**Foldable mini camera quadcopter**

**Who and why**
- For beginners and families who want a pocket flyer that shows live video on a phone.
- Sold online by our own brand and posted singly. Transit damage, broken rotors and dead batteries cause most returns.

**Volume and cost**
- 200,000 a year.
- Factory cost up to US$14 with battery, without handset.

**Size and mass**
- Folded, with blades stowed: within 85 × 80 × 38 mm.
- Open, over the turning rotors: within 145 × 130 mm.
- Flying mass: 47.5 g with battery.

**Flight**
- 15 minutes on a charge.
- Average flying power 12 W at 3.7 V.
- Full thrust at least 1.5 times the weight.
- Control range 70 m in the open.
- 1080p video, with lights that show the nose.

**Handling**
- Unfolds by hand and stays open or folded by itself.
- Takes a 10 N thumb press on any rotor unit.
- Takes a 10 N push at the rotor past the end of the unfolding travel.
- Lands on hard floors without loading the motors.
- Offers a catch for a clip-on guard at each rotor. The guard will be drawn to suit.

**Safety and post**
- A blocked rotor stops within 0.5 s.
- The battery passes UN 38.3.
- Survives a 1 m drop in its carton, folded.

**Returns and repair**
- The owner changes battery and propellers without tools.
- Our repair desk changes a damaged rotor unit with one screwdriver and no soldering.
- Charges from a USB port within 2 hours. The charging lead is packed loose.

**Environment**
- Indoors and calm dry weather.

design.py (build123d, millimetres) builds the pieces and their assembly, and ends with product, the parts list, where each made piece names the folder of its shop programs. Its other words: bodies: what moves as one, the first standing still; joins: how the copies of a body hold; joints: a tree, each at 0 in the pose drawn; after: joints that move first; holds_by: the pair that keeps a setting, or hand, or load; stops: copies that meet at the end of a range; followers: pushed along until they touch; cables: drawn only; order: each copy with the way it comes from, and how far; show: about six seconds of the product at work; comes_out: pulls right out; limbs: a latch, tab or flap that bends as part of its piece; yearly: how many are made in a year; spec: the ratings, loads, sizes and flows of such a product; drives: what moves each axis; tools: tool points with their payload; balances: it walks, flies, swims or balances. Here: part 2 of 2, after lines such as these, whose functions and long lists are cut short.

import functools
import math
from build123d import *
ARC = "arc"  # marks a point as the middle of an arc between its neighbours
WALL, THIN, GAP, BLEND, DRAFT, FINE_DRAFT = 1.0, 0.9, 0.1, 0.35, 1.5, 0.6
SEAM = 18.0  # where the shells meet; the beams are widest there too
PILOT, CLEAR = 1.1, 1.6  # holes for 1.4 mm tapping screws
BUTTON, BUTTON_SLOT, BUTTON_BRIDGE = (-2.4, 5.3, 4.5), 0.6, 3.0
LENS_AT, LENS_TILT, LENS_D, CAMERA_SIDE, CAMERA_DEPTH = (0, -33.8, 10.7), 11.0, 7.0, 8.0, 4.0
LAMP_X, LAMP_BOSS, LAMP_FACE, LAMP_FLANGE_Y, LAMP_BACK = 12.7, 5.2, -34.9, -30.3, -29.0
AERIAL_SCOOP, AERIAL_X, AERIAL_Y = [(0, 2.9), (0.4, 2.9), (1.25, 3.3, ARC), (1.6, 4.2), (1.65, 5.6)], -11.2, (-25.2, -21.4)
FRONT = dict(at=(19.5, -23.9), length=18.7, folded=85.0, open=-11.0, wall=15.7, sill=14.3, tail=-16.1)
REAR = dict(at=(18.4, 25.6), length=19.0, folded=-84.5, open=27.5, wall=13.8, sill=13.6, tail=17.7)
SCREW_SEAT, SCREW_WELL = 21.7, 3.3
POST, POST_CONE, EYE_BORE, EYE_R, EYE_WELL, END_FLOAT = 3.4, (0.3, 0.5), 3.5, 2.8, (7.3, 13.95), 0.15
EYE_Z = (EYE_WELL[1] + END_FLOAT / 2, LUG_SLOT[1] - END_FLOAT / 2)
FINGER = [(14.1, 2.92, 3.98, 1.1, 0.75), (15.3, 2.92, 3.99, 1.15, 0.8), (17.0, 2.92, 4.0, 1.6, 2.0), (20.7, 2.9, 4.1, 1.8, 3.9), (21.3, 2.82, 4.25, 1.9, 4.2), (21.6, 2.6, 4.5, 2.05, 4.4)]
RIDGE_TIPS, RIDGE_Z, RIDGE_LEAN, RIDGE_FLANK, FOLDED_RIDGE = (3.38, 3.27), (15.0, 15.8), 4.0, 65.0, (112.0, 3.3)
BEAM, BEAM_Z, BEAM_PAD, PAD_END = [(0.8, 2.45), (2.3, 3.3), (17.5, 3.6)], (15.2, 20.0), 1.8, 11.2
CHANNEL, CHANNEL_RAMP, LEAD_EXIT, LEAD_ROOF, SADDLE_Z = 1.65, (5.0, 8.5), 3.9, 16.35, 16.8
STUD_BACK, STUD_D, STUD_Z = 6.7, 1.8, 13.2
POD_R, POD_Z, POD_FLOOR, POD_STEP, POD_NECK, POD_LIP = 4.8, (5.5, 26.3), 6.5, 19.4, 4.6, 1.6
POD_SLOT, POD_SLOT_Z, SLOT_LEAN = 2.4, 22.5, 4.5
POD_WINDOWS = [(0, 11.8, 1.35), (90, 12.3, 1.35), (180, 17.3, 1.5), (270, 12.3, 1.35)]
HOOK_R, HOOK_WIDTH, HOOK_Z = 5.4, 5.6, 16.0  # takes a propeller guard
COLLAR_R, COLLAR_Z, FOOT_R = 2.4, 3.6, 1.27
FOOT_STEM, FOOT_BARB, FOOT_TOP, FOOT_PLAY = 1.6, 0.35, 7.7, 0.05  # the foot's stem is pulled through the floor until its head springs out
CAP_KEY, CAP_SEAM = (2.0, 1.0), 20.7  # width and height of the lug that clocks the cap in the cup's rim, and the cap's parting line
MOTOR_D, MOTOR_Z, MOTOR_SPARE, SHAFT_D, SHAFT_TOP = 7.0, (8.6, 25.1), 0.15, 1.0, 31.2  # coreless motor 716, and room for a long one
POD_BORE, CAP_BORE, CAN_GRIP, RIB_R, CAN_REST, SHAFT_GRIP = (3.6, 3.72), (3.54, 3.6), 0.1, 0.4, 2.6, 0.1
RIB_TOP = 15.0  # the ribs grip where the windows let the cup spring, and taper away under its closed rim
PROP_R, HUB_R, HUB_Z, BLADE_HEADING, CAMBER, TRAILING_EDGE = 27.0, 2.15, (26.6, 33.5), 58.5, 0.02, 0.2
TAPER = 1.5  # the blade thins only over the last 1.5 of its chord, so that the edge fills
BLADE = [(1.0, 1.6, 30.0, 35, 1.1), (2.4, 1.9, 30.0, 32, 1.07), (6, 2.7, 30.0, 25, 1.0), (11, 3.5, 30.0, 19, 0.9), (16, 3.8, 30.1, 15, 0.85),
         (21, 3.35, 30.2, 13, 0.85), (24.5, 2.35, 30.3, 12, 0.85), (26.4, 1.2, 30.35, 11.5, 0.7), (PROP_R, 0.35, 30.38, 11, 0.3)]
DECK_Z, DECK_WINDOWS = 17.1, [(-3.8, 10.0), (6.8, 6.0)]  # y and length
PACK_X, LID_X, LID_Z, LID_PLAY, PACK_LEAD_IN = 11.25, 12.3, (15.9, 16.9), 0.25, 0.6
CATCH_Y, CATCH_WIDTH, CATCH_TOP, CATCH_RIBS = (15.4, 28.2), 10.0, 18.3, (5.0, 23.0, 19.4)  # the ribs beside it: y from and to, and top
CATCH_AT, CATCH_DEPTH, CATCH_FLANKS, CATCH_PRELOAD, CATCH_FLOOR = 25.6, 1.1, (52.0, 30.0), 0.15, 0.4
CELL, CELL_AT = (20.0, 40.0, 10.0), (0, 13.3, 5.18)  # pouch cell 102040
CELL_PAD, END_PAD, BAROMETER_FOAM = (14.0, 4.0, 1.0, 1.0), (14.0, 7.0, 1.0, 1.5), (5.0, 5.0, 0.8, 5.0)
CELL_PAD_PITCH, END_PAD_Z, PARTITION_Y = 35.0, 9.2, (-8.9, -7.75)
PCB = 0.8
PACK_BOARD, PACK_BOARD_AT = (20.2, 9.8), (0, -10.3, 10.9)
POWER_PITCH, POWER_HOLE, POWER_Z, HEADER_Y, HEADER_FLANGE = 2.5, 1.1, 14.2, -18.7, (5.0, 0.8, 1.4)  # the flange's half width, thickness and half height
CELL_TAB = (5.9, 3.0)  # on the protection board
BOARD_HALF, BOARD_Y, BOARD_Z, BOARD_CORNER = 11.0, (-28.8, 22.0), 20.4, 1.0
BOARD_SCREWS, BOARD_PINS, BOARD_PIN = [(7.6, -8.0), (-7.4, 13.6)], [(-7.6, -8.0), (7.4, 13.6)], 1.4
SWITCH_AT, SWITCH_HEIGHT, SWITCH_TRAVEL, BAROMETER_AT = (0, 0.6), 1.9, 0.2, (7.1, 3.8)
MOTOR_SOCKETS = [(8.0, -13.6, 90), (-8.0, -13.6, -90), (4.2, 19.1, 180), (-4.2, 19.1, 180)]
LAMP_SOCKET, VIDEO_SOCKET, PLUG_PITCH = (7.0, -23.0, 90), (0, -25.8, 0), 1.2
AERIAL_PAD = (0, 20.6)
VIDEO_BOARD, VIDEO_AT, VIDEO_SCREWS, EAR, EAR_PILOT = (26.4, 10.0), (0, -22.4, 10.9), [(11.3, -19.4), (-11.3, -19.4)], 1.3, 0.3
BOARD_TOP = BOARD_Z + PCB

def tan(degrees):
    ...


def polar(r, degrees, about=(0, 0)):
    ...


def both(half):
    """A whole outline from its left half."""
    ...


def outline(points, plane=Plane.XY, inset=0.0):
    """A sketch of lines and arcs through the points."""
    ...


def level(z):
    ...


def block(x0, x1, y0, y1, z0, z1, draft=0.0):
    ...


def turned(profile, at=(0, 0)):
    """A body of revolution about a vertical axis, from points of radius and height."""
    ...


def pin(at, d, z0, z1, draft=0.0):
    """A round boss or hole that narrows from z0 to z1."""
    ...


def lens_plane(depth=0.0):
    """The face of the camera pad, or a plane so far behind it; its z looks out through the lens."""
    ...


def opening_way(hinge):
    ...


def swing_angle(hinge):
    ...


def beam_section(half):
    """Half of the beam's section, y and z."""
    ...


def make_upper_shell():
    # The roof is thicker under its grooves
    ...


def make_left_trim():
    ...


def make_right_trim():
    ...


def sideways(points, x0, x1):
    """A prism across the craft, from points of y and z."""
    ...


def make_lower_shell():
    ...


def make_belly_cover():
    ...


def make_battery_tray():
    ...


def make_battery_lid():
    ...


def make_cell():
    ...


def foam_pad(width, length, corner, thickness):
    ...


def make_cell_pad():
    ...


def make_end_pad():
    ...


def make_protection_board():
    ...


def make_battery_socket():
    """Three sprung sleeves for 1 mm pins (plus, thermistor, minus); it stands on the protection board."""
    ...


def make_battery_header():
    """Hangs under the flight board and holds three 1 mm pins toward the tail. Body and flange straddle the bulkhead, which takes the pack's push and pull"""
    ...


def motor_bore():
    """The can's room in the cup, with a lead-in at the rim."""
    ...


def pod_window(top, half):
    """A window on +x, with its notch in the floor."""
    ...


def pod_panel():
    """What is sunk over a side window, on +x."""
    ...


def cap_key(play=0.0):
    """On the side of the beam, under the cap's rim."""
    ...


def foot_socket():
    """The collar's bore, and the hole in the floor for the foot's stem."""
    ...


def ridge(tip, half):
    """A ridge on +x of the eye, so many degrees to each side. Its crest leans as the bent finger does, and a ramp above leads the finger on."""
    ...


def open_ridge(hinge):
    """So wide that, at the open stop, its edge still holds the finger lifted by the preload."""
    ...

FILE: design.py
def arm(hinge):
    """Eye, beam and the cup of the motor pod. The pivot is the origin, and the arm lies along x."""
    length = hinge["length"]
    pod, low, eye = (length, 0), POD_Z[0], EYE_Z
    with BuildPart() as hook:
        add(turned([(4, HOOK_Z), (HOOK_R - 0.4, HOOK_Z), (HOOK_R - 0.05, HOOK_Z + 0.4), (HOOK_R, SEAM), (HOOK_R - 0.05, POD_STEP - GAP), (4, POD_STEP - GAP)], pod))
        u = [(1.1, 20), (1.0, SEAM + 0.2), (-1.0, SEAM + 0.2), (-1.1, 20), (-HOOK_WIDTH / 2 + GAP, 20), (-HOOK_WIDTH / 2, SEAM), (-HOOK_WIDTH / 2 + 0.15, HOOK_Z + 0.7), (-HOOK_WIDTH / 2 + 1.2, HOOK_Z - 0.3)]
        extrude(outline(u + [(-y, z) for y, z in reversed(u[4:])], Plane.YZ.offset(length)), amount=7, dir=(1, 0, 0), mode=Mode.INTERSECT)
    with BuildPart() as channel:
        add(block(LEAD_EXIT, length - POD_R - 0.3, -CHANNEL, CHANNEL, BEAM_Z[0] - 0.2, SEAM + 0.5, DRAFT))
        root = [(0, LEAD_ROOF), (CHANNEL_RAMP[0], LEAD_ROOF), (CHANNEL_RAMP[1], SEAM + 0.5), (0, SEAM + 0.5)]
        extrude(outline(root, Plane.XZ), amount=3, both=True, mode=Mode.SUBTRACT)
    with BuildPart() as part:
        loft([outline(both(beam_section(half)), Plane.YZ.offset(x)) for x, half in BEAM], ruled=True)
        add(turned([(0, eye[0]), (EYE_R + 0.04, eye[0]), (EYE_R - 0.04, eye[1]), (0, eye[1])]))
        pad = [(1.5, SEAM + 0.9), (PAD_END + 1.2, SEAM + 0.9), (PAD_END, eye[1]), (1.5, eye[1])]
        extrude(outline(pad, Plane.XZ), amount=BEAM_PAD, both=True)
        collar = [(0, COLLAR_Z), (COLLAR_R - 0.05, COLLAR_Z), (COLLAR_R, low)]
        add(turned(collar + [(POD_R - 0.3, low), (POD_R - 0.14, low + 0.16), (POD_R, SEAM), (POD_R - 0.04, POD_STEP), (0, POD_STEP)], pod))
        add(pin(pod, 2 * (POD_NECK + 2 * GAP), POD_STEP + 2, POD_STEP, DRAFT), mode=Mode.SUBTRACT)
        add(hook.part)
        # Detent ridges: one holds the arm open, the lower ones folded on either side of the craft
        add(open_ridge(hinge))
        add([ridge(RIDGE_TIPS[1], FOLDED_RIDGE[1]).rotate(Axis.Z, side * FOLDED_RIDGE[0]) for side in (1, -1)])
        r = EYE_BORE / 2
        add(turned([(0, eye[0]), (r + 0.3, eye[0]), (r + 0.03, eye[0] + 0.3), (r - 0.05, eye[1]), (0, eye[1])]), mode=Mode.SUBTRACT)
        add([hollow.moved(Pos(*pod)) for hollow in (motor_bore(), foot_socket())], mode=Mode.SUBTRACT)
        # Four windows part the legs. The leads rise in the inner one
        for heading, top, half in POD_WINDOWS:
            add(pod_window(top, half).moved(Pos(*pod) * Rot(0, 0, heading)), mode=Mode.SUBTRACT)
        add([pod_panel().moved(Pos(*pod) * Rot(0, 0, heading)) for heading in (90, 270)], mode=Mode.SUBTRACT)
        add(cap_key(GAP).moved(Pos(*pod)), mode=Mode.SUBTRACT)
        # On each leg, a rest for the can and a straight crush rib
        for heading in range(45, 360, 90):
            add(block(CAN_REST, POD_BORE[1] + 0.3, -WALL / 2, WALL / 2, POD_FLOOR - 0.3, MOTOR_Z[0], DRAFT).moved(Pos(*pod) * Rot(0, 0, heading)))
            add(turned([(0, MOTOR_Z[0] - 0.3), (RIB_R, MOTOR_Z[0] - 0.3), (RIB_R, RIB_TOP), (GAP, POD_STEP - 0.4), (0, POD_STEP - 0.4)], polar((MOTOR_D - CAN_GRIP) / 2 + RIB_R, heading, pod)))
        # Way of the leads: a channel that grows shallow toward the solid root, and a round groove across the root
        add(channel.part, mode=Mode.SUBTRACT)
        groove = [(LEAD_EXIT - 1.05, BEAM_Z[0] - 0.2), (LEAD_EXIT - 0.95, LEAD_ROOF - 0.7), (LEAD_EXIT, LEAD_ROOF + 0.05, ARC), (LEAD_EXIT + 0.95, LEAD_ROOF - 0.7), (LEAD_EXIT + 1.3, BEAM_Z[0] - 0.2)]
        extrude(outline(groove, Plane.XZ), amount=5, both=True, mode=Mode.SUBTRACT)
        # The stud stands on a saddle and a rib, which parts the two leads
        add(block(length - STUD_BACK - 1.2, length - STUD_BACK + 1.2, -CHANNEL - 0.2, CHANNEL + 0.2, SEAM + 0.8, SADDLE_Z, DRAFT))
        add(block(length - STUD_BACK - 2.6, length - STUD_BACK, -0.58, 0.58, SEAM + 0.8, BEAM_Z[0], FINE_DRAFT))
        add(pin((length - STUD_BACK, 0), STUD_D + 0.1, SEAM + 0.8, STUD_Z, FINE_DRAFT))
        add(pin((length - STUD_BACK, 0), 0.7, STUD_Z, STUD_Z + 0.5, 10), mode=Mode.SUBTRACT)
    return part.part


@functools.cache
def make_front_arm():
    return arm(FRONT)


@functools.cache
def make_rear_arm():
    return arm(REAR)


def cap_slot():
    """One of the four slots, on +x. Its back leans in, so that it notches the rim of the cap's roof."""
    half, top = POD_SLOT / 2, POD_Z[1] + 1
    with BuildPart() as slot:
        add(sideways(both([(half + 0.12, top), (half, POD_SLOT_Z + 0.7), (half - 0.2, POD_SLOT_Z + 0.2, ARC), (half - 0.7, POD_SLOT_Z)]), CAN_REST, POD_R + 0.4))
        add(pin((0, 0), 2 * CAP_BORE[0], POD_SLOT_Z - GAP, top, SLOT_LEAN), mode=Mode.SUBTRACT)
    return slot.part


@functools.cache
def make_motor_cap():
    """It stands on the cup's rim and shuts the motor in; its roof stops the can against the rotor's thrust."""
    (roof, mouth), high, ceiling = CAP_BORE, POD_Z[1], MOTOR_Z[1] + MOTOR_SPARE
    skirt = POD_NECK - (CAP_SEAM - POD_STEP) * tan(FINE_DRAFT)
    with BuildPart() as key:
        low, lean = POD_STEP - CAP_KEY[1], CAP_KEY[1] * tan(FINE_DRAFT)
        add(turned([(skirt, POD_STEP), (skirt - lean, low), (mouth + lean, low), (mouth, POD_STEP + 0.2)]))
        add(cap_key(), mode=Mode.INTERSECT)
    with BuildPart() as cap:
        outside = [(skirt, POD_STEP), (POD_NECK, CAP_SEAM), (POD_NECK - 0.07, high - 0.3), (POD_NECK - 0.37, high), (POD_LIP, high)]
        add(turned(outside + [(POD_LIP, ceiling), (roof, ceiling), (mouth, POD_STEP + 0.2), (mouth + 0.2, POD_STEP)]))
        add([cap_slot().rotate(Axis.Z, heading) for heading in range(0, 360, 90)], mode=Mode.SUBTRACT)
        add(key.part)
    return cap.part


@functools.cache
def make_foot():
    """A soft peg with a round end. Its shoulder bears under the cup's floor, and its head above it."""
    r, stem, seat, head = FOOT_R, FOOT_STEM / 2, POD_Z[0], FOOT_STEM / 2 + FOOT_PLAY + FOOT_BARB
    with BuildPart() as foot:
        peg = [(0, 0), (0.25, 0), (0.95, 0.3, ARC), (r - 0.03, 1.0), (r + 0.03, COLLAR_Z), (r + 0.03, seat - 0.2), (r - 0.17, seat)]
        add(turned(peg + [(stem, seat), (stem, POD_FLOOR), (head, POD_FLOOR), (head, POD_FLOOR + 0.3), (stem - 0.3, FOOT_TOP), (0, FOOT_TOP)]))
    return foot.part


def make_motor_can():
    """Can, end cap, bushes and the fixed magnet; the origin is the middle of the end cap."""
    r, top, bush = MOTOR_D / 2, MOTOR_Z[1] - MOTOR_Z[0], SHAFT_D / 2 + 0.02
    with BuildPart() as can:
        add(turned([(0, 0), (r, 0), (r, top - 0.3), (r - 0.3, top), (1.2, top), (1.2, top + 0.7), (bush, top + 0.7), (bush, 4.2), (2.5, 4.2), (2.5, top - 1), (r - 0.35, top - 1), (r - 0.35, 2.0), (bush, 2.0), (bush, 0.8), (0, 0.8)]))
    return can.part


def make_motor_rotor():
    """Shaft, commutator disc and the self-supporting coil cup."""
    r, top = SHAFT_D / 2, SHAFT_TOP - MOTOR_Z[0]
    with BuildPart() as rotor:
        add(turned([(0, 0.85), (r, 0.85), (r, 2.4), (3.0, 2.4), (3.0, 14.5), (2.65, 14.5), (2.65, 4.1), (r, 4.1), (r, top - 0.2), (r - 0.2, top), (0, top)]))
    return rotor.part


def blade_line(row, hand, across):
    """A point on the cambered middle line of a blade's section, y and z."""
    _, _, z, pitch, _ = row
    return across, z + hand * across * tan(pitch) - CAMBER * across**2


def aerofoil(row, hand):
    """A round nose, and a taper to the thin trailing edge."""
    r, half, _, pitch, thick = row
    under, upper = [], []
    for k in range(13):
        s = (1 - math.cos(k * math.pi / 12)) / 2
        tail = s ** (2 + TAPER * half)
        depth = thick / math.cos(math.radians(pitch)) * math.sqrt(1 - (1 - s) ** 4) * (1 - tail) + TRAILING_EDGE * tail
        y, z = blade_line(row, hand, hand * half * (1 - 2 * s))
        under.append((y, z - depth / 2))
        upper.append((y, z + depth / 2))
    with BuildSketch(Plane.YZ.offset(r)) as section:
        with BuildLine():
            Spline(under)
            Spline(upper)
            Line(under[-1], upper[-1])
        make_face()
    return section.sketch


def propeller(hand):
    """Two blades along x. Hand 1 turns anticlockwise seen from above."""
    with BuildPart() as blade:
        loft([aerofoil(row, hand) for row in BLADE])
    (low, high), middle = HUB_Z, BLADE[0][2]
    with BuildPart() as part:
        add(turned([(0, low), (HUB_R - 0.04, low), (HUB_R, middle), (HUB_R - 0.03, high - 1.1), (HUB_R - 0.35, high - 0.32, ARC), (HUB_R - 1.1, high), (0, high)]))
        with PolarLocations(0, 2):
            add(blade.part)
        # The bore's four flats grip the shaft, and what they yield flows into its corners
        with BuildSketch(level(low)):
            RectangleRounded(SHAFT_D - SHAFT_GRIP, SHAFT_D - SHAFT_GRIP, 0.15)
        extrude(amount=SHAFT_TOP - low, mode=Mode.SUBTRACT)
        add(turned([(0, low), (0.8, low), (0.33, low + 0.5), (0.33, high), (0, high)]), mode=Mode.SUBTRACT)
    return part.part


@functools.cache
def make_propeller_a():
    return propeller(-1)


@functools.cache
def make_propeller_b():
    return propeller(1)


# ---------------------------------------------------------------- electrics


def make_flight_board():
    with BuildPart() as board:
        with BuildSketch():
            with Locations((0, sum(BOARD_Y) / 2)):
                RectangleRounded(2 * BOARD_HALF, BOARD_Y[1] - BOARD_Y[0], BOARD_CORNER)
            with Locations(BOARD_SCREWS + BOARD_PINS):
                Circle(CLEAR / 2, mode=Mode.SUBTRACT)
            with Locations((0, HEADER_Y)), GridLocations(POWER_PITCH, 0, 3, 1):
                Circle(POWER_HOLE / 2, mode=Mode.SUBTRACT)
        extrude(amount=PCB)
    return board.part


def lead_socket(poles):
    """Molex Pico-EZmate header: the plug goes in from above."""
    half = 0.9 + poles * PLUG_PITCH / 2
    with BuildPart() as socket:
        add(block(-half, half, -2.5, 2.0, 0, 1.4))
        add(block(-half + 0.5, half - 0.5, -2.0, 1.5, 0.2, 1.5), mode=Mode.SUBTRACT)
        add(block(-half + 1.0, half - 1.0, -3, -1.5, 0.55, 1.5), mode=Mode.SUBTRACT)
    return socket.part


def lead_plug(poles):
    """Its neck keys it in the socket's notch."""
    half = 0.4 + poles * PLUG_PITCH / 2
    with BuildPart() as plug:
        add(block(-half - 0.01, half + 0.01, -2.01, 1.51, 0.2, 1.55))
        chamfer(plug.faces().sort_by(Axis.Z)[0].edges(), 0.2)
        add(block(-half + 0.55, half - 0.55, -2.5, -1.5, 0.6, 1.55))
    return plug.part


def make_switch():
    with BuildPart() as switch:
        add(block(-2.1, 2.1, -1.4, 1.4, 0, 1.4))
        add(turned([(0, 0.5), (1.1, 0.5), (1.1, 1.1), (0.85, 1.1), (0.85, 1.5), (0, 1.5)]), mode=Mode.SUBTRACT)
    return switch.part


def make_switch_plunger():
    with BuildPart() as plunger:
        low = 0.5 + SWITCH_TRAVEL
        add(turned([(0, low), (1.05, low), (1.05, 1.1), (0.8, 1.1), (0.8, SWITCH_HEIGHT), (0, SWITCH_HEIGHT)]))
    return plunger.part


def make_barometer_foam():
    return foam_pad(*BAROMETER_FOAM)


def make_camera():
    """Sensor, holder and lens barrel; the origin lies in the face of the camera pad, and z looks out."""
    r = LENS_D / 2 - 0.05
    with BuildPart() as camera:
        add(block(-CAMERA_SIDE / 2, CAMERA_SIDE / 2, -CAMERA_SIDE / 2, CAMERA_SIDE / 2, -WALL - CAMERA_DEPTH, -WALL))
        add(turned([(0, -WALL), (r, -WALL), (r, -0.2), (r - 0.2, 0), (r - 0.45, 0), (2.9, -0.6), (0, -0.6)]))
    return camera.part


def make_camera_lens():
    with BuildPart() as lens:
        add(turned([(0, -0.6), (2.9, -0.6), (2.9, -0.45), (1.7, -0.45), (0.9, -0.1, ARC), (0, 0)]))
    return lens.part


def make_video_module():
    """Board, shielded Wi-Fi chip underneath, ribbon socket and memory on top."""
    with BuildPart() as module:
        with BuildSketch():
            RectangleRounded(*VIDEO_BOARD, 0.8)
            with Locations([(x, y - VIDEO_AT[1]) for x, y in VIDEO_SCREWS]):
                Circle(CLEAR / 2, mode=Mode.SUBTRACT)
        extrude(amount=PCB)
        add(block(-7.5, 7.5, -3.8, 4.2, -1.6, 0))
        add(block(-4.5, 4.5, -1.6, 1.2, PCB, PCB + 1.0))
        add(block(-9.5, -5.5, -3.5, 1.5, PCB, PCB + 0.9))
    return module.part


def make_led():
    with BuildPart() as led:
        add(turned([(0, 0), (1.9, 0), (1.9, 1), (1.5, 1), (1.5, 3.66), (1.06, 4.72, ARC), (0, 5.16)]))
        for x in (-1.25, 1.25):
            add(block(x - 0.25, x + 0.25, -0.25, 0.25, -4, 0))
    return led.part


def make_screw(length):
    """Pan-head tapping screw, 1.4 mm, with a cross recess."""
    with BuildPart() as screw:
        add(turned([(0, -length), (0.15, -length), (0.7, 1.1 - length), (0.7, 0), (1.35, 0), (1.35, 0.65), (1.2, 0.97, ARC), (0.9, 1.15), (0, 1.15)]))
        for plane in (Plane.XZ, Plane.YZ):
            extrude(outline([(-0.9, 1.2), (-0.3, 0.35), (0.3, 0.35), (0.9, 1.2)], plane), amount=0.2, both=True, mode=Mode.SUBTRACT)
    return screw.part


# ---------------------------------------------------------------- places

CORNERS = [("front left", FRONT, 1), ("front right", FRONT, -1), ("rear left", REAR, 1), ("rear right", REAR, -1)]


def placed(hinge, side, heading, at=None):
    x, y = at or hinge["at"]
    return Pos(side * x, y) * Rot(0, 0, heading if side > 0 else 180 - heading)


ARMS = [placed(hinge, side, hinge["folded"]) for _, hinge, side in CORNERS]
PODS = [place * Pos(hinge["length"], 0) for place, (_, hinge, _) in zip(ARMS, CORNERS)]
PROPS = [placed(hinge, side, BLADE_HEADING, polar(hinge["length"], hinge["folded"], hinge["at"])) for _, hinge, side in CORNERS]
SOCKETS = [Pos(x, y, BOARD_TOP) * Rot(0, 0, turn) for x, y, turn in MOTOR_SOCKETS + [LAMP_SOCKET, VIDEO_SOCKET]]
PACK_BOARD_PLACE = Pos(*PACK_BOARD_AT) * Rot(90, 0, 0)

if __name__ == "__main__":
    can, rotor, led, plug, socket = make_motor_can(), make_motor_rotor(), make_led(), lead_plug(2), lead_socket(2)
    hinge_screw, board_screw, cover_screw = make_screw(6), make_screw(4), make_screw(5)
    assembly = Compound(children=[
        Location() * make_lower_shell(),  # Lower shell-1
        Location() * make_upper_shell(),  # Upper shell-1
        Location() * make_left_trim(),  # Left trim-1
        Location() * make_right_trim(),  # Right trim-1
        Location() * make_belly_cover(),  # Belly cover-1
        *[place * make_front_arm() for place in ARMS[:2]],  # Front arm
        *[place * make_rear_arm() for place in ARMS[2:]],  # Rear arm
        *[place * make_motor_cap() for place in PODS],  # Motor cap
        *[place * make_foot() for place in PODS],  # Foot
        *[place * Pos(0, 0, MOTOR_Z[0]) * can for place in PODS],  # Motor can
        *[place * Pos(0, 0, MOTOR_Z[0]) * rotor for place in PODS],  # Motor rotor
        *[PROPS[k] * make_propeller_a() for k in (0, 3)],  # Propeller A
        *[PROPS[k] * make_propeller_b() for k in (1, 2)],  # Propeller B
        *[place * Pos(0, 0, SCREW_SEAT) * hinge_screw for place in ARMS],  # Hinge screw
        *[Pos(side * LAMP_X, LAMP_FLANGE_Y, SEAM) * Rot(90, 0, 0) * led for side in (1, -1)],  # Headlight
        lens_plane().location * make_camera(),  # Camera-1
        lens_plane().location * make_camera_lens(),  # Camera lens-1
        Pos(*VIDEO_AT) * make_video_module(),  # Video module-1
        *[Pos(x, y, VIDEO_AT[2] + PCB) * cover_screw for x, y in VIDEO_SCREWS],  # Cover screw
        Pos(0, 0, BOARD_Z) * make_flight_board(),  # Flight board-1
        *[Pos(x, y, BOARD_TOP) * board_screw for x, y in BOARD_SCREWS],  # Board screw
        Pos(0, HEADER_Y, BOARD_Z) * make_battery_header(),  # Battery header-1
        Pos(*SWITCH_AT, BOARD_TOP) * make_switch(),  # Switch-1
        Pos(*SWITCH_AT, BOARD_TOP) * make_switch_plunger(),  # Switch plunger-1
        Pos(*BAROMETER_AT, BOARD_TOP) * make_barometer_foam(),  # Barometer foam-1
        *[place * socket for place in SOCKETS[:4]],  # Lead socket
        *[place * plug for place in SOCKETS[:4]],  # Lead plug
        SOCKETS[4] * lead_socket(4),  # Lamp socket-1
        SOCKETS[4] * lead_plug(4),  # Lamp plug-1
        SOCKETS[5] * lead_socket(3),  # Video socket-1
        SOCKETS[5] * lead_plug(3),  # Video plug-1
        Location() * make_battery_tray(),  # Battery tray-1
        Location() * make_battery_lid(),  # Battery lid-1
        Pos(*CELL_AT) * make_cell(),  # Cell-1
        *[Pos(*CELL_AT) * Pos(0, end * CELL_PAD_PITCH / 2, CELL[2]) * make_cell_pad() for end in (-1, 1)],  # Cell pad
        Pos(0, CELL_AT[1] - CELL[1] / 2, END_PAD_Z) * Rot(90, 0, 0) * make_end_pad(),  # End pad-1
        PACK_BOARD_PLACE * make_protection_board(),  # Protection board-1
        PACK_BOARD_PLACE * Pos(0, POWER_Z - PACK_BOARD_AT[2], PCB) * make_battery_socket(),  # Battery socket-1
    ])

BODY, GREY = "#3a3a3e plastic", "#56565b plastic"
MOTOR = "coreless DC motor 716, 7 x 16.5 mm, 1 mm shaft, 3.7 V 1.5 A, in pairs: one clockwise (red and blue leads), one anticlockwise (white and black)"
TACT, CAMERA = "tact switch KMR2, 4.2 x 2.8 mm", "camera module 1080p 120 deg, 8 x 8 mm, with ribbon"
UP, DOWN, AFT, FORE = [0, 0, 1], [0, 0, -1], [0, 1, 0], [0, -1, 0]
LEAD = 0.5  # outside diameter of the fine leads
ARM_COPIES = ["Front arm-1", "Front arm-2", "Rear arm-1", "Rear arm-2"]
PROP_COPIES = ["Propeller A-1", "Propeller B-1", "Propeller B-2", "Propeller A-2"]
NAMES = [name for name, _, _ in CORNERS]
ALL_OPEN = {f"{name} fold": swing_angle(hinge) for name, hinge, _ in CORNERS}
SPIN = [-1, 1, 1, -1]  # 1 is anticlockwise from above
# Folded, the blades interleave: they are nudged aside by so many degrees before the front arms swing out
NUDGE = {f"{name} rotor": -(7 if hinge is FRONT else 11) * side * spin for (name, hinge, side), spin in zip(CORNERS, SPIN)}
FRONT_CLEAR = {f"{name} {joint}": angle for name in NAMES[:2] for joint, angle in (("fold", swing_angle(FRONT)), ("rotor", -58))}


def moulded(folder, finish=BODY, material="ABS"):
    return {"folder": folder, "material": material, "finish": finish}


def point(place, *at):
    return [round(v, 2) for v in (place * Pos(*at)).position]


def way(place, *along):
    return [round(v, 3) for v in ((place * Pos(*along)).position - place.position).normalized()]


def via(body, place, at, along):
    return [body, point(place, *at), way(place, *along)]


def sided(side, route):
    """Points of the frame, given for the left side."""
    return [["frame", [side * x, y, z], [side * a, b, c]] for (x, y, z), (a, b, c) in route]


def into_plug(socket, pole):
    return via("frame", SOCKETS[socket], (pole * PLUG_PITCH / 2, -2.5, 1.1), AFT)


def motor_lead(k, pole):
    """From the end cap up the pod, along the channel, out beside the pivot and through a loop to the plug."""
    name, hinge, side = CORNERS[k]
    out, x, z, low, apart = -side * opening_way(hinge), hinge["length"], 16.3, 15.9, 0.3 * pole
    on_arm = [
        ((x - 0.9, 0.8 * pole * out, MOTOR_Z[0]), DOWN),
        ((x - 2.55, 0.8 * pole * out, 7.05), (-1, 0, 0)),
        ((x - 4.2, 0.8 * pole * out, MOTOR_Z[0]), UP),
        ((x - 4.2, 0.8 * pole * out, z - 1.7), UP),
        ((x - 5.9, 1.28 * pole * out, z), (-1, 0, 0)),
        ((x - STUD_BACK - 0.6, 1.28 * pole * out, z), (-1, 0, 0)),
        ((LEAD_EXIT + 2, apart * out, low), (-1, 0, 0)),
        ((LEAD_EXIT + apart, 2 * out, low), (0, out, 0)),
    ]
    if hinge is FRONT:
        inside = [((13.0, -20.0 + apart, low), (-1, 0, 0)), ((10.5 - apart, -23.0, z), FORE), ((8.2, -25.3 - apart, z + 0.6), (-1, 0, 0.3)), ((5.9 + apart, -23.0, z + 1.4), (0, 1, 0.3)),
                  ((10.0, -19.3 + apart, 19.0), (1, 0.3, 0.1)), ((13.2 + apart, -16.2, 21.0), (0, 1, 0.5))]
    else:
        inside = [((13.9, 21.4 + apart, 18.0), (-0.5, 0, 1)), ((11.2, 21.6 + apart, 19.7), (-1, 0.2, 0)), ((8.6 + apart, 26.4, 20.2), AFT), ((6.6, 29.0 + apart, 21.3), (-1, 0, 0.4))]
    return [via(f"{name} arm", ARMS[k], *p) for p in on_arm] + sided(side, inside) + [into_plug(k, -pole * side)]


def lamp_lead(k, pole):
    """The left lamp's leads rise beside the board to poles 1 and 2; those of the right one cross under the hood to poles 3 and 4."""
    side = (1, -1)[k]
    leg, number = LAMP_X + 1.25 * pole, 2 * k + (side * pole > 0)
    y = LAMP_SOCKET[1] + (number - 1.5) * PLUG_PITCH
    if side > 0:
        rise = [((leg, y + 1.9, 19.9), UP)]
    else:
        rise = [((-leg, y - 1.2, 20.6), UP), ((-7.5, y - 1.2, 24.0), (1, 0, 0.1)), ((8.5, y + 2.6, 24.0), (1, 0, -0.1)), ((12.4, y + 1.5, 22.4), (0, -1, -0.3))]
    return sided(side, [((leg, LAMP_FLANGE_Y + 4, SEAM), AFT)]) + sided(1, rise) + [into_plug(4, 2 * number - 3)]


def video_lead(pole):
    x = pole * PLUG_PITCH
    return sided(1, [((x + 3, -26.4, VIDEO_AT[2] + PCB), UP), ((x, BOARD_Y[0] - 1.4, BOARD_Z), UP)]) + [into_plug(5, 2 * pole)]


def pod_steps(k):
    return [{"put": [ARM_COPIES[k]]}, {"put": [f"Foot-{k + 1}"], "from": DOWN, "travel": 6},
            {"put": [f"Motor can-{k + 1}", f"Motor rotor-{k + 1}"], "from": UP, "travel": 14}, {"put": [f"Motor cap-{k + 1}"], "from": UP, "travel": 15}]


def copies(name, count):
    return [f"{name}-{k + 1}" for k in range(count)]


def finger_limb(name, hinge, side):
    place, (root, inner, outer, wall, beam) = placed(hinge, side, 180), FINGER[-3]
    across = side * opening_way(hinge)
    corners = [point(place, x, across * y, 0) for x, y in ((inner - 0.03, -wall - 0.03), (outer + 0.03, beam + 0.03))]
    box = [[f(p[0] for p in corners), f(p[1] for p in corners), z] for f, z in ((min, FINGER[0][0] - 0.1), (max, root))]
    return {"name": f"{name} detent", "of": "Upper shell-1", "box": box, "at": point(place, (inner + outer) / 2, across * (beam - wall) / 2, root), "axis": way(place, 0, -1, 0), "range": [0, 4.4]}


def aerial(*route):
    """A quarter wave at 2.44 GHz: 31 mm of wire. Its far end is free."""
    return sided(1, route)


product = {
    "name": "Foldable mini camera quadcopter",
    "yearly": 200000,
    "pieces": {
        "Lower shell": moulded("lower_shell"),
        "Upper shell": moulded("upper_shell"),
        "Left trim": moulded("left_trim", "#ececee plastic"),
        "Right trim": moulded("right_trim", "#ececee plastic"),
        "Belly cover": moulded("belly_cover"),
        "Front arm": moulded("front_arm"),
        "Rear arm": moulded("rear_arm"),
        "Motor cap": moulded("motor_cap"),
        "Foot": moulded("foot", material="TPE"),
        "Propeller A": moulded("propeller_a", GREY, "PP"),
        "Propeller B": moulded("propeller_b", GREY, "PP"),
        "Battery tray": moulded("battery_tray"),
        "Battery lid": moulded("battery_lid"),
        "Cell pad": {"folder": "cell_pad", "material": "foam", "finish": "black foam"},
        "End pad": {"folder": "end_pad", "material": "foam", "finish": "black foam"},
        "Barometer foam": {"folder": "barometer_foam", "material": "foam", "finish": "black foam"},
        "Flight board": {"folder": "flight_board", "material": "FR4", "finish": "green plastic"},
        "Protection board": {"folder": "protection_board", "material": "FR4", "finish": "green plastic"},
        "Motor can": {"bought": MOTOR, "finish": "nickel", "material": "steel", "grams": 2.3},
        "Motor rotor": {"bought": MOTOR, "finish": "steel", "material": "steel", "grams": 0.45},
        "Hinge screw": {"bought": "TAPPING 1.4x6", "finish": "nickel"},
        "Cover screw": {"bought": "TAPPING 1.4x5"},
        "Board screw": {"bought": "TAPPING 1.4x4"},
        "Headlight": {"bought": "LED 3", "finish": "white plastic"},
        "Camera": {"bought": CAMERA, "finish": "black plastic", "material": "PC", "grams": 0.5},
        "Camera lens": {"bought": CAMERA, "finish": "#1c1830 plastic", "material": "glass", "grams": 0.02},
        "Video module": {"bought": "2.4 GHz Wi-Fi video module 1080p, 3.7 V 0.25 A, with three-wire lead", "finish": "green plastic", "material": "FR4", "grams": 1.5},
        "Battery header": {"bought": "battery header, 3 pins of 1 mm, right angle, 9 A", "finish": "black plastic", "material": "PA6", "grams": 0.3},
        "Battery socket": {"bought": "battery socket, 3 sleeves of 1 mm, 9 A", "finish": "black plastic", "material": "PA6", "grams": 0.15},
        "Switch": {"bought": TACT, "finish": "steel", "material": "PA6", "grams": 0.03},
        "Switch plunger": {"bought": TACT, "finish": "black plastic", "material": "PA6", "grams": 0.01},
        "Lead socket": {"bought": "Molex Pico-EZmate header 78171-0002, 2 poles, 3 A", "finish": "black plastic", "material": "PA6", "grams": 0.03},
        "Lead plug": {"bought": "Molex Pico-EZmate plug 78172-0002, 2 poles, 3 A", "finish": "white plastic", "material": "PA6", "grams": 0.03},
        "Lamp socket": {"bought": "Molex Pico-EZmate header 78171-0004, 4 poles, 2 A", "finish": "black plastic", "material": "PA6", "grams": 0.05},
        "Lamp plug": {"bought": "Molex Pico-EZmate plug 78172-0004, 4 poles, 2 A", "finish": "white plastic", "material": "PA6", "grams": 0.05},
        "Video socket": {"bought": "Molex Pico-EZmate header 78171-0003, 3 poles, 2 A", "finish": "black plastic", "material": "PA6", "grams": 0.04},
        "Video plug": {"bought": "Molex Pico-EZmate plug 78172-0003, 3 poles, 2 A", "finish": "white plastic", "material": "PA6", "grams": 0.04},
        "Cell": {"bought": "lithium polymer pouch cell 102040, 3.7 V 800 mAh, 5C, 10C in bursts", "finish": "aluminium", "material": "aluminium", "grams": 15.0},
    },
    "bodies": {
        "frame": ["Lower shell-1"],
        **{f"{name} arm": [ARM_COPIES[k], f"Motor can-{k + 1}", f"Motor cap-{k + 1}", f"Foot-{k + 1}"] for k, name in enumerate(NAMES)},
        **{f"{name} rotor": [f"Motor rotor-{k + 1}", PROP_COPIES[k]] for k, name in enumerate(NAMES)},
        "battery": ["Battery tray-1", "Battery lid-1", "Cell-1", *copies("Cell pad", 2), "End pad-1", "Protection board-1", "Battery socket-1"],
        "plunger": ["Switch plunger-1"],
    },
    "joins": [
        # The can crushes the tips of the pod's four ribs, and stops on their rests
        *[[f"Motor can-{k + 1}", arm_copy, "press"] for k, arm_copy in enumerate(ARM_COPIES)],
        # The cap, centred by the can, is bonded to the cup's rim with solvent cement for ABS; a worn motor is changed with its arm
        *[[f"Motor cap-{k + 1}", arm_copy, "glue"] for k, arm_copy in enumerate(ARM_COPIES)],
        *[[f"Foot-{k + 1}", arm_copy, "snap"] for k, arm_copy in enumerate(ARM_COPIES)],
        *[[f"Motor rotor-{k + 1}", prop, "press"] for k, prop in enumerate(PROP_COPIES)],
        *[[trim, "Upper shell-1", "glue"] for trim in ("Left trim-1", "Right trim-1")],
        ["Camera-1", "Lower shell-1", "glue"],
        *[[part, "Flight board-1", "solder"] for part in copies("Lead socket", 4) + ["Lamp socket-1", "Video socket-1", "Switch-1", "Battery header-1"]],
        # The plugs hold by their maker's friction lock, and pull out by hand
        *[[f"Lead plug-{k}", f"Lead socket-{k}", "press"] for k in range(1, 5)],
        *[[f"{name} plug-1", f"{name} socket-1", "press"] for name in ("Lamp", "Video")],
        ["Battery socket-1", "Protection board-1", "solder"],
        # The foams are self-adhesive on one face and are drawn unsqueezed
        # The barometer's block is stuck to the roof's ribs, so that its dry, open face lies on the sensor's port
        ["Barometer foam-1", "Upper shell-1", "glue"],
        *[[pad, "Cell-1", "glue"] for pad in copies("Cell pad", 2) + ["End pad-1"]],
        # Ultrasonic, along the tray's rim; the ridge that melts away is left off
        ["Battery lid-1", "Battery tray-1", "weld"],
    ],
    "joints": [
        *[{"name": f"{name} fold", "type": "hinge", "on": "frame", "moves": f"{name} arm", "at": point(ARMS[k], 0, 0, SEAM), "axis": [0, 0, side * opening_way(hinge)],
           "range": [0, swing_angle(hinge)], "holds_by": ["Upper shell-1", ARM_COPIES[k]],
           "after": NUDGE if hinge is FRONT else {**NUDGE, **FRONT_CLEAR}} for k, (name, hinge, side) in enumerate(CORNERS)],
        *[{"name": f"{name} rotor", "type": "hinge", "on": f"{name} arm", "moves": f"{name} rotor", "at": point(PODS[k], 0, 0, MOTOR_Z[1]), "axis": [0, 0, SPIN[k]], "after": ALL_OPEN} for k, name in enumerate(NAMES)],
        # The pack passes the rear pods once they are swung out; its catch lets go at 6 to 9 N
        {"name": "battery", "type": "slide", "on": "frame", "moves": "battery", "at": [0, CELL_AT[1], LID_Z[0]], "axis": AFT, "range": [0, 50], "comes_out": True, "after": ALL_OPEN, "holds_by": ["Lower shell-1", "Battery lid-1"]},
        {"name": "switch", "type": "slide", "on": "frame", "moves": "plunger", "at": [*SWITCH_AT, BOARD_TOP + 1], "axis": DOWN, "range": [0, SWITCH_TRAVEL]},
    ],
    "stops": [
        *[{"joint": f"{name} fold", "at": swing_angle(hinge), "between": [ARM_COPIES[k], shell]} for k, (name, hinge, _) in enumerate(CORNERS) for shell in ("Lower shell-1", "Upper shell-1")],
        {"joint": "battery", "at": 0, "between": ["Battery tray-1", "Lower shell-1"]},
    ],
    "limbs": [
        *[finger_limb(*corner) for corner in CORNERS],
        {"name": "battery catch", "of": "Lower shell-1", "box": [[-CATCH_WIDTH / 2 - 0.3, CATCH_Y[0], DECK_Z - CATCH_DEPTH - GAP], [CATCH_WIDTH / 2 + 0.3, CATCH_Y[1] + 0.3, CATCH_TOP + 0.2]],
         "at": [0, CATCH_Y[0], (DECK_Z + CATCH_TOP) / 2], "axis": [1, 0, 0], "range": [0, 5.6]},
        {"name": "power button", "of": "Upper shell-1", "box": [[-3.2, -0.9, BOARD_TOP + 1.5], [3.2, BUTTON[1] - BUTTON_SLOT / 2, 29]], "at": [0, BUTTON[1] - BUTTON_SLOT / 2, 27.8], "axis": [1, 0, 0], "range": [0, 3.35]},
    ],
    "followers": [
        *[{"joint": f"{name} detent", "between": [f"{name} detent", ARM_COPIES[k]], "toward": -1} for k, name in enumerate(NAMES)],
        {"joint": "battery catch", "between": ["battery catch", "Battery lid-1"], "toward": -1},
        {"joint": "switch", "between": ["Switch plunger-1", "power button"], "toward": -1},
    ],
    # Direct drive: 0.7 mN m an ampere. A rotor lifts 13 g at 18,000 rpm in hover, and 23 g at 24,000 rpm flat out. The peak is what the current limit allows
    "drives": [{"joint": f"{name} rotor", "by": [f"Motor can-{k + 1}", f"Motor rotor-{k + 1}"], "rated": 0.0006, "peak": 0.00105, "speed": 144000, "brake": False} for k, name in enumerate(NAMES)],
    "tools": [{"on": "Camera-1", "at": list(LENS_AT), "payload_kg": 0}],
    "balances": True,
    # +3V0: regulator U5 on the flight board, 3.0 V, 25 mA, for the controller U1, radio U2, inertial sensor U3 and barometer U4.
    # Charging: out of the craft, the pack's socket takes the USB charging lead, a loose accessory with the charger in its plug: 0.6 A to 4.2 V, in 90 minutes.
    # Motors: VBAT and low-side switches Q1 to Q4 (5 A) with flyback diodes, by two leads to J2 to J5 (3 A). Each draws 1.5 A flat out, and would draw 3 A blocked.
    # Current limit: U1 reads shunt R17 in the pack's return, through amplifier U6, within each motor's own pulse. It holds the sum to 6.5 A, and stops a motor that draws over 2 A for 0.2 s.
    # Red or white is plus, on pole 1; motors with red and blue leads turn clockwise, those with white and black anticlockwise.
    # Headlights: VBAT through a resistor each and Q5, 15 mA each, by two leads each to the four poles of J6.
    # Video module: VBAT through high-side switch Q6, 0.25 A, one serial line and ground, by three leads to J7; the camera hangs on its ribbon.
    # Stop: holding the power button SW1 turns Q1 to Q6 off, resistors keep them off in reset, and pulling the pack isolates all.
    # Off, no divider is fed and the chips sleep: 15 uA with the pack's guard.
    "cables": [
        # A fold draws 8 mm of lead out of the loop inside the body, and a drop of glue holds the leads at the stud; the loop is drawn still, and the glue is left off
        *[{"d": LEAD, "finish": f"{colour} plastic", "through": motor_lead(k, pole)} for k, (_, _, side) in enumerate(CORNERS) for pole, colour in zip((side, -side), ("red", "blue") if SPIN[k] < 0 else ("white", "black"))],
        *[{"d": LEAD, "finish": f"{colour} plastic", "through": lamp_lead(k, pole)} for k, side in enumerate((1, -1)) for pole, colour in ((-side, "red"), (side, "black"))],
        *[{"d": LEAD, "finish": f"{colour} plastic", "through": video_lead(pole)} for pole, colour in ((-1, "red"), (0, "yellow"), (1, "black"))],
        # Camera ribbon
        {"d": 0.2, "finish": "orange plastic", "through": [via("frame", lens_plane().location, (0, 3.2, -WALL - CAMERA_DEPTH), DOWN), ["frame", [0, VIDEO_AT[1] - 1.6, VIDEO_AT[2] + PCB + 0.5], AFT]]},
        # The Wi-Fi aerial crosses the belly cover to its scoop; the radio aerial runs down the spine and round the tail, clear of the motor leads
        {"d": LEAD, "finish": "grey plastic", "through": aerial(
            ((8.4, -18.0, VIDEO_AT[2]), DOWN), ((8.0, -21.5, 7.4), (-0.3, -1, -0.3)), ((4.5, -25.0, 6.4), (-1, -0.2, 0)), ((-3.0, -25.0, 6.6), (-1, 0.1, 0.1)), ((-8.6, -22.6, 8.0), (-1, 0.2, 0)), ((AERIAL_X, -23.0, 6.3), (0, -0.3, -1)), ((AERIAL_X, AERIAL_Y[0], 4.4), FORE))},
        {"d": LEAD, "finish": "white plastic", "through": aerial(
            ((*AERIAL_PAD, BOARD_TOP), UP), ((0, AERIAL_PAD[1] + 2, BOARD_TOP + 2), AFT), ((0, 28.5, 23.2), AFT), ((-4.5, 33.0, 22.8), (-1, 0.6, -0.2)), ((-6.4, 34.0, 20.9), DOWN), ((-4.5, 35.0, 19.0), (1, 0, 0)), ((4.5, 35.0, 19.0), (1, 0, 0)))},
        *[{"d": 0.9, "finish": f"{colour} plastic", "through": sided(side, [((CELL_TAB[0], y, PACK_BOARD_AT[2] + CELL_TAB[1]), FORE) for y in (CELL_AT[1] - CELL[1] / 2, PACK_BOARD_AT[1] - PCB)])} for side, colour in ((-1, "red"), (1, "black"))],
    ],
    "order": [
        {"put": ["Lower shell-1"]},
        {"put": ["Camera-1", "Camera lens-1"], "path": [[1.5 * v for v in way(lens_plane().location, *DOWN)], [0, 0, 18]]},
        {"put": ["Belly cover-1"], "from": DOWN, "travel": 10},
        {"put": ["Video module-1"], "from": UP, "travel": 15},
        {"put": copies("Cover screw", 2), "from": UP, "travel": 18},
        {"group": "flight controller", "steps": [
            {"put": ["Flight board-1"]},
            {"put": copies("Lead socket", 4) + ["Lamp socket-1", "Video socket-1"], "from": UP, "travel": 4},
            {"put": ["Switch-1", "Switch plunger-1"], "from": UP, "travel": 4},
            {"put": ["Battery header-1"], "from": DOWN, "travel": 4}]},
        {"put": ["@flight controller"], "from": UP, "travel": 12},
        {"put": copies("Board screw", 2), "from": UP, "travel": 8},
        {"put": copies("Headlight", 2), "from": UP, "travel": 8},
        *[step for k, name in enumerate(NAMES) for step in ({"group": f"{name} pod", "steps": pod_steps(k)}, {"put": [f"@{name} pod"], "from": UP, "travel": 35})],
        {"put": copies("Lead plug", 4) + ["Lamp plug-1", "Video plug-1"], "from": UP, "travel": 12},
        {"group": "top", "steps": [{"put": ["Upper shell-1"]}, {"put": ["Left trim-1", "Right trim-1"], "from": UP, "travel": 8}, {"put": ["Barometer foam-1"], "from": DOWN, "travel": 14}]},
        {"put": ["@top"], "from": UP, "travel": 20},
        {"put": copies("Hinge screw", 4), "from": UP, "travel": 16},
        # Each motor is run alone before the propellers go on
        *[{"put": [prop], "from": UP, "travel": 10} for prop in PROP_COPIES],
        {"group": "pack", "steps": [
            {"put": ["Battery tray-1"]},
            {"group": "guarded cell", "steps": [
                {"put": ["Protection board-1"]},
                {"put": ["Battery socket-1"], "from": FORE, "travel": 4},
                {"group": "padded cell", "steps": [{"put": ["Cell-1"]}, {"put": ["End pad-1"], "from": FORE, "travel": 4}, {"put": copies("Cell pad", 2), "from": UP, "travel": 4}]},
                {"put": ["@padded cell"], "from": AFT, "travel": 5}]},
            {"put": ["@guarded cell"], "from": UP, "travel": 14},
            {"put": ["Battery lid-1"], "from": UP, "travel": 5}]},
        {"put": ["@pack"], "from": AFT, "travel": 58},
    ],
    "show": [
        {"move": NUDGE, "seconds": 0.3},
        {"move": {f"{name} fold": swing_angle(FRONT) for name in NAMES[:2]}, "seconds": 1},
        {"move": FRONT_CLEAR, "seconds": 0.2},
        {"move": {f"{name} fold": swing_angle(REAR) for name in NAMES[2:]}, "seconds": 1},
        {"move": {"battery": 28}, "seconds": 0.5},
        {"move": {"battery": 0}, "seconds": 0.5},
        {"move": {"power button": 3.35}, "seconds": 0.2},
        {"move": {"power button": 0}, "light": True, "seconds": 0.3},
        {"move": {f"{name} rotor": 2880 for name in NAMES}, "seconds": 2.6, "steady": True},
    ],
    "spec": {"grams": 47.5, "volts": 3.7, "watts": 12, "run_hours": 0.25, "loads": [
        *[{"on": f"Motor cap-{k + 1}", "newtons": 10, "way": DOWN, "at": point(PODS[k], 0, 0, POD_Z[1])} for k in (0, 2)],
        *[{"joint": f"{NAMES[k]} fold", "newtons": 10} for k in (0, 2)]]},
}
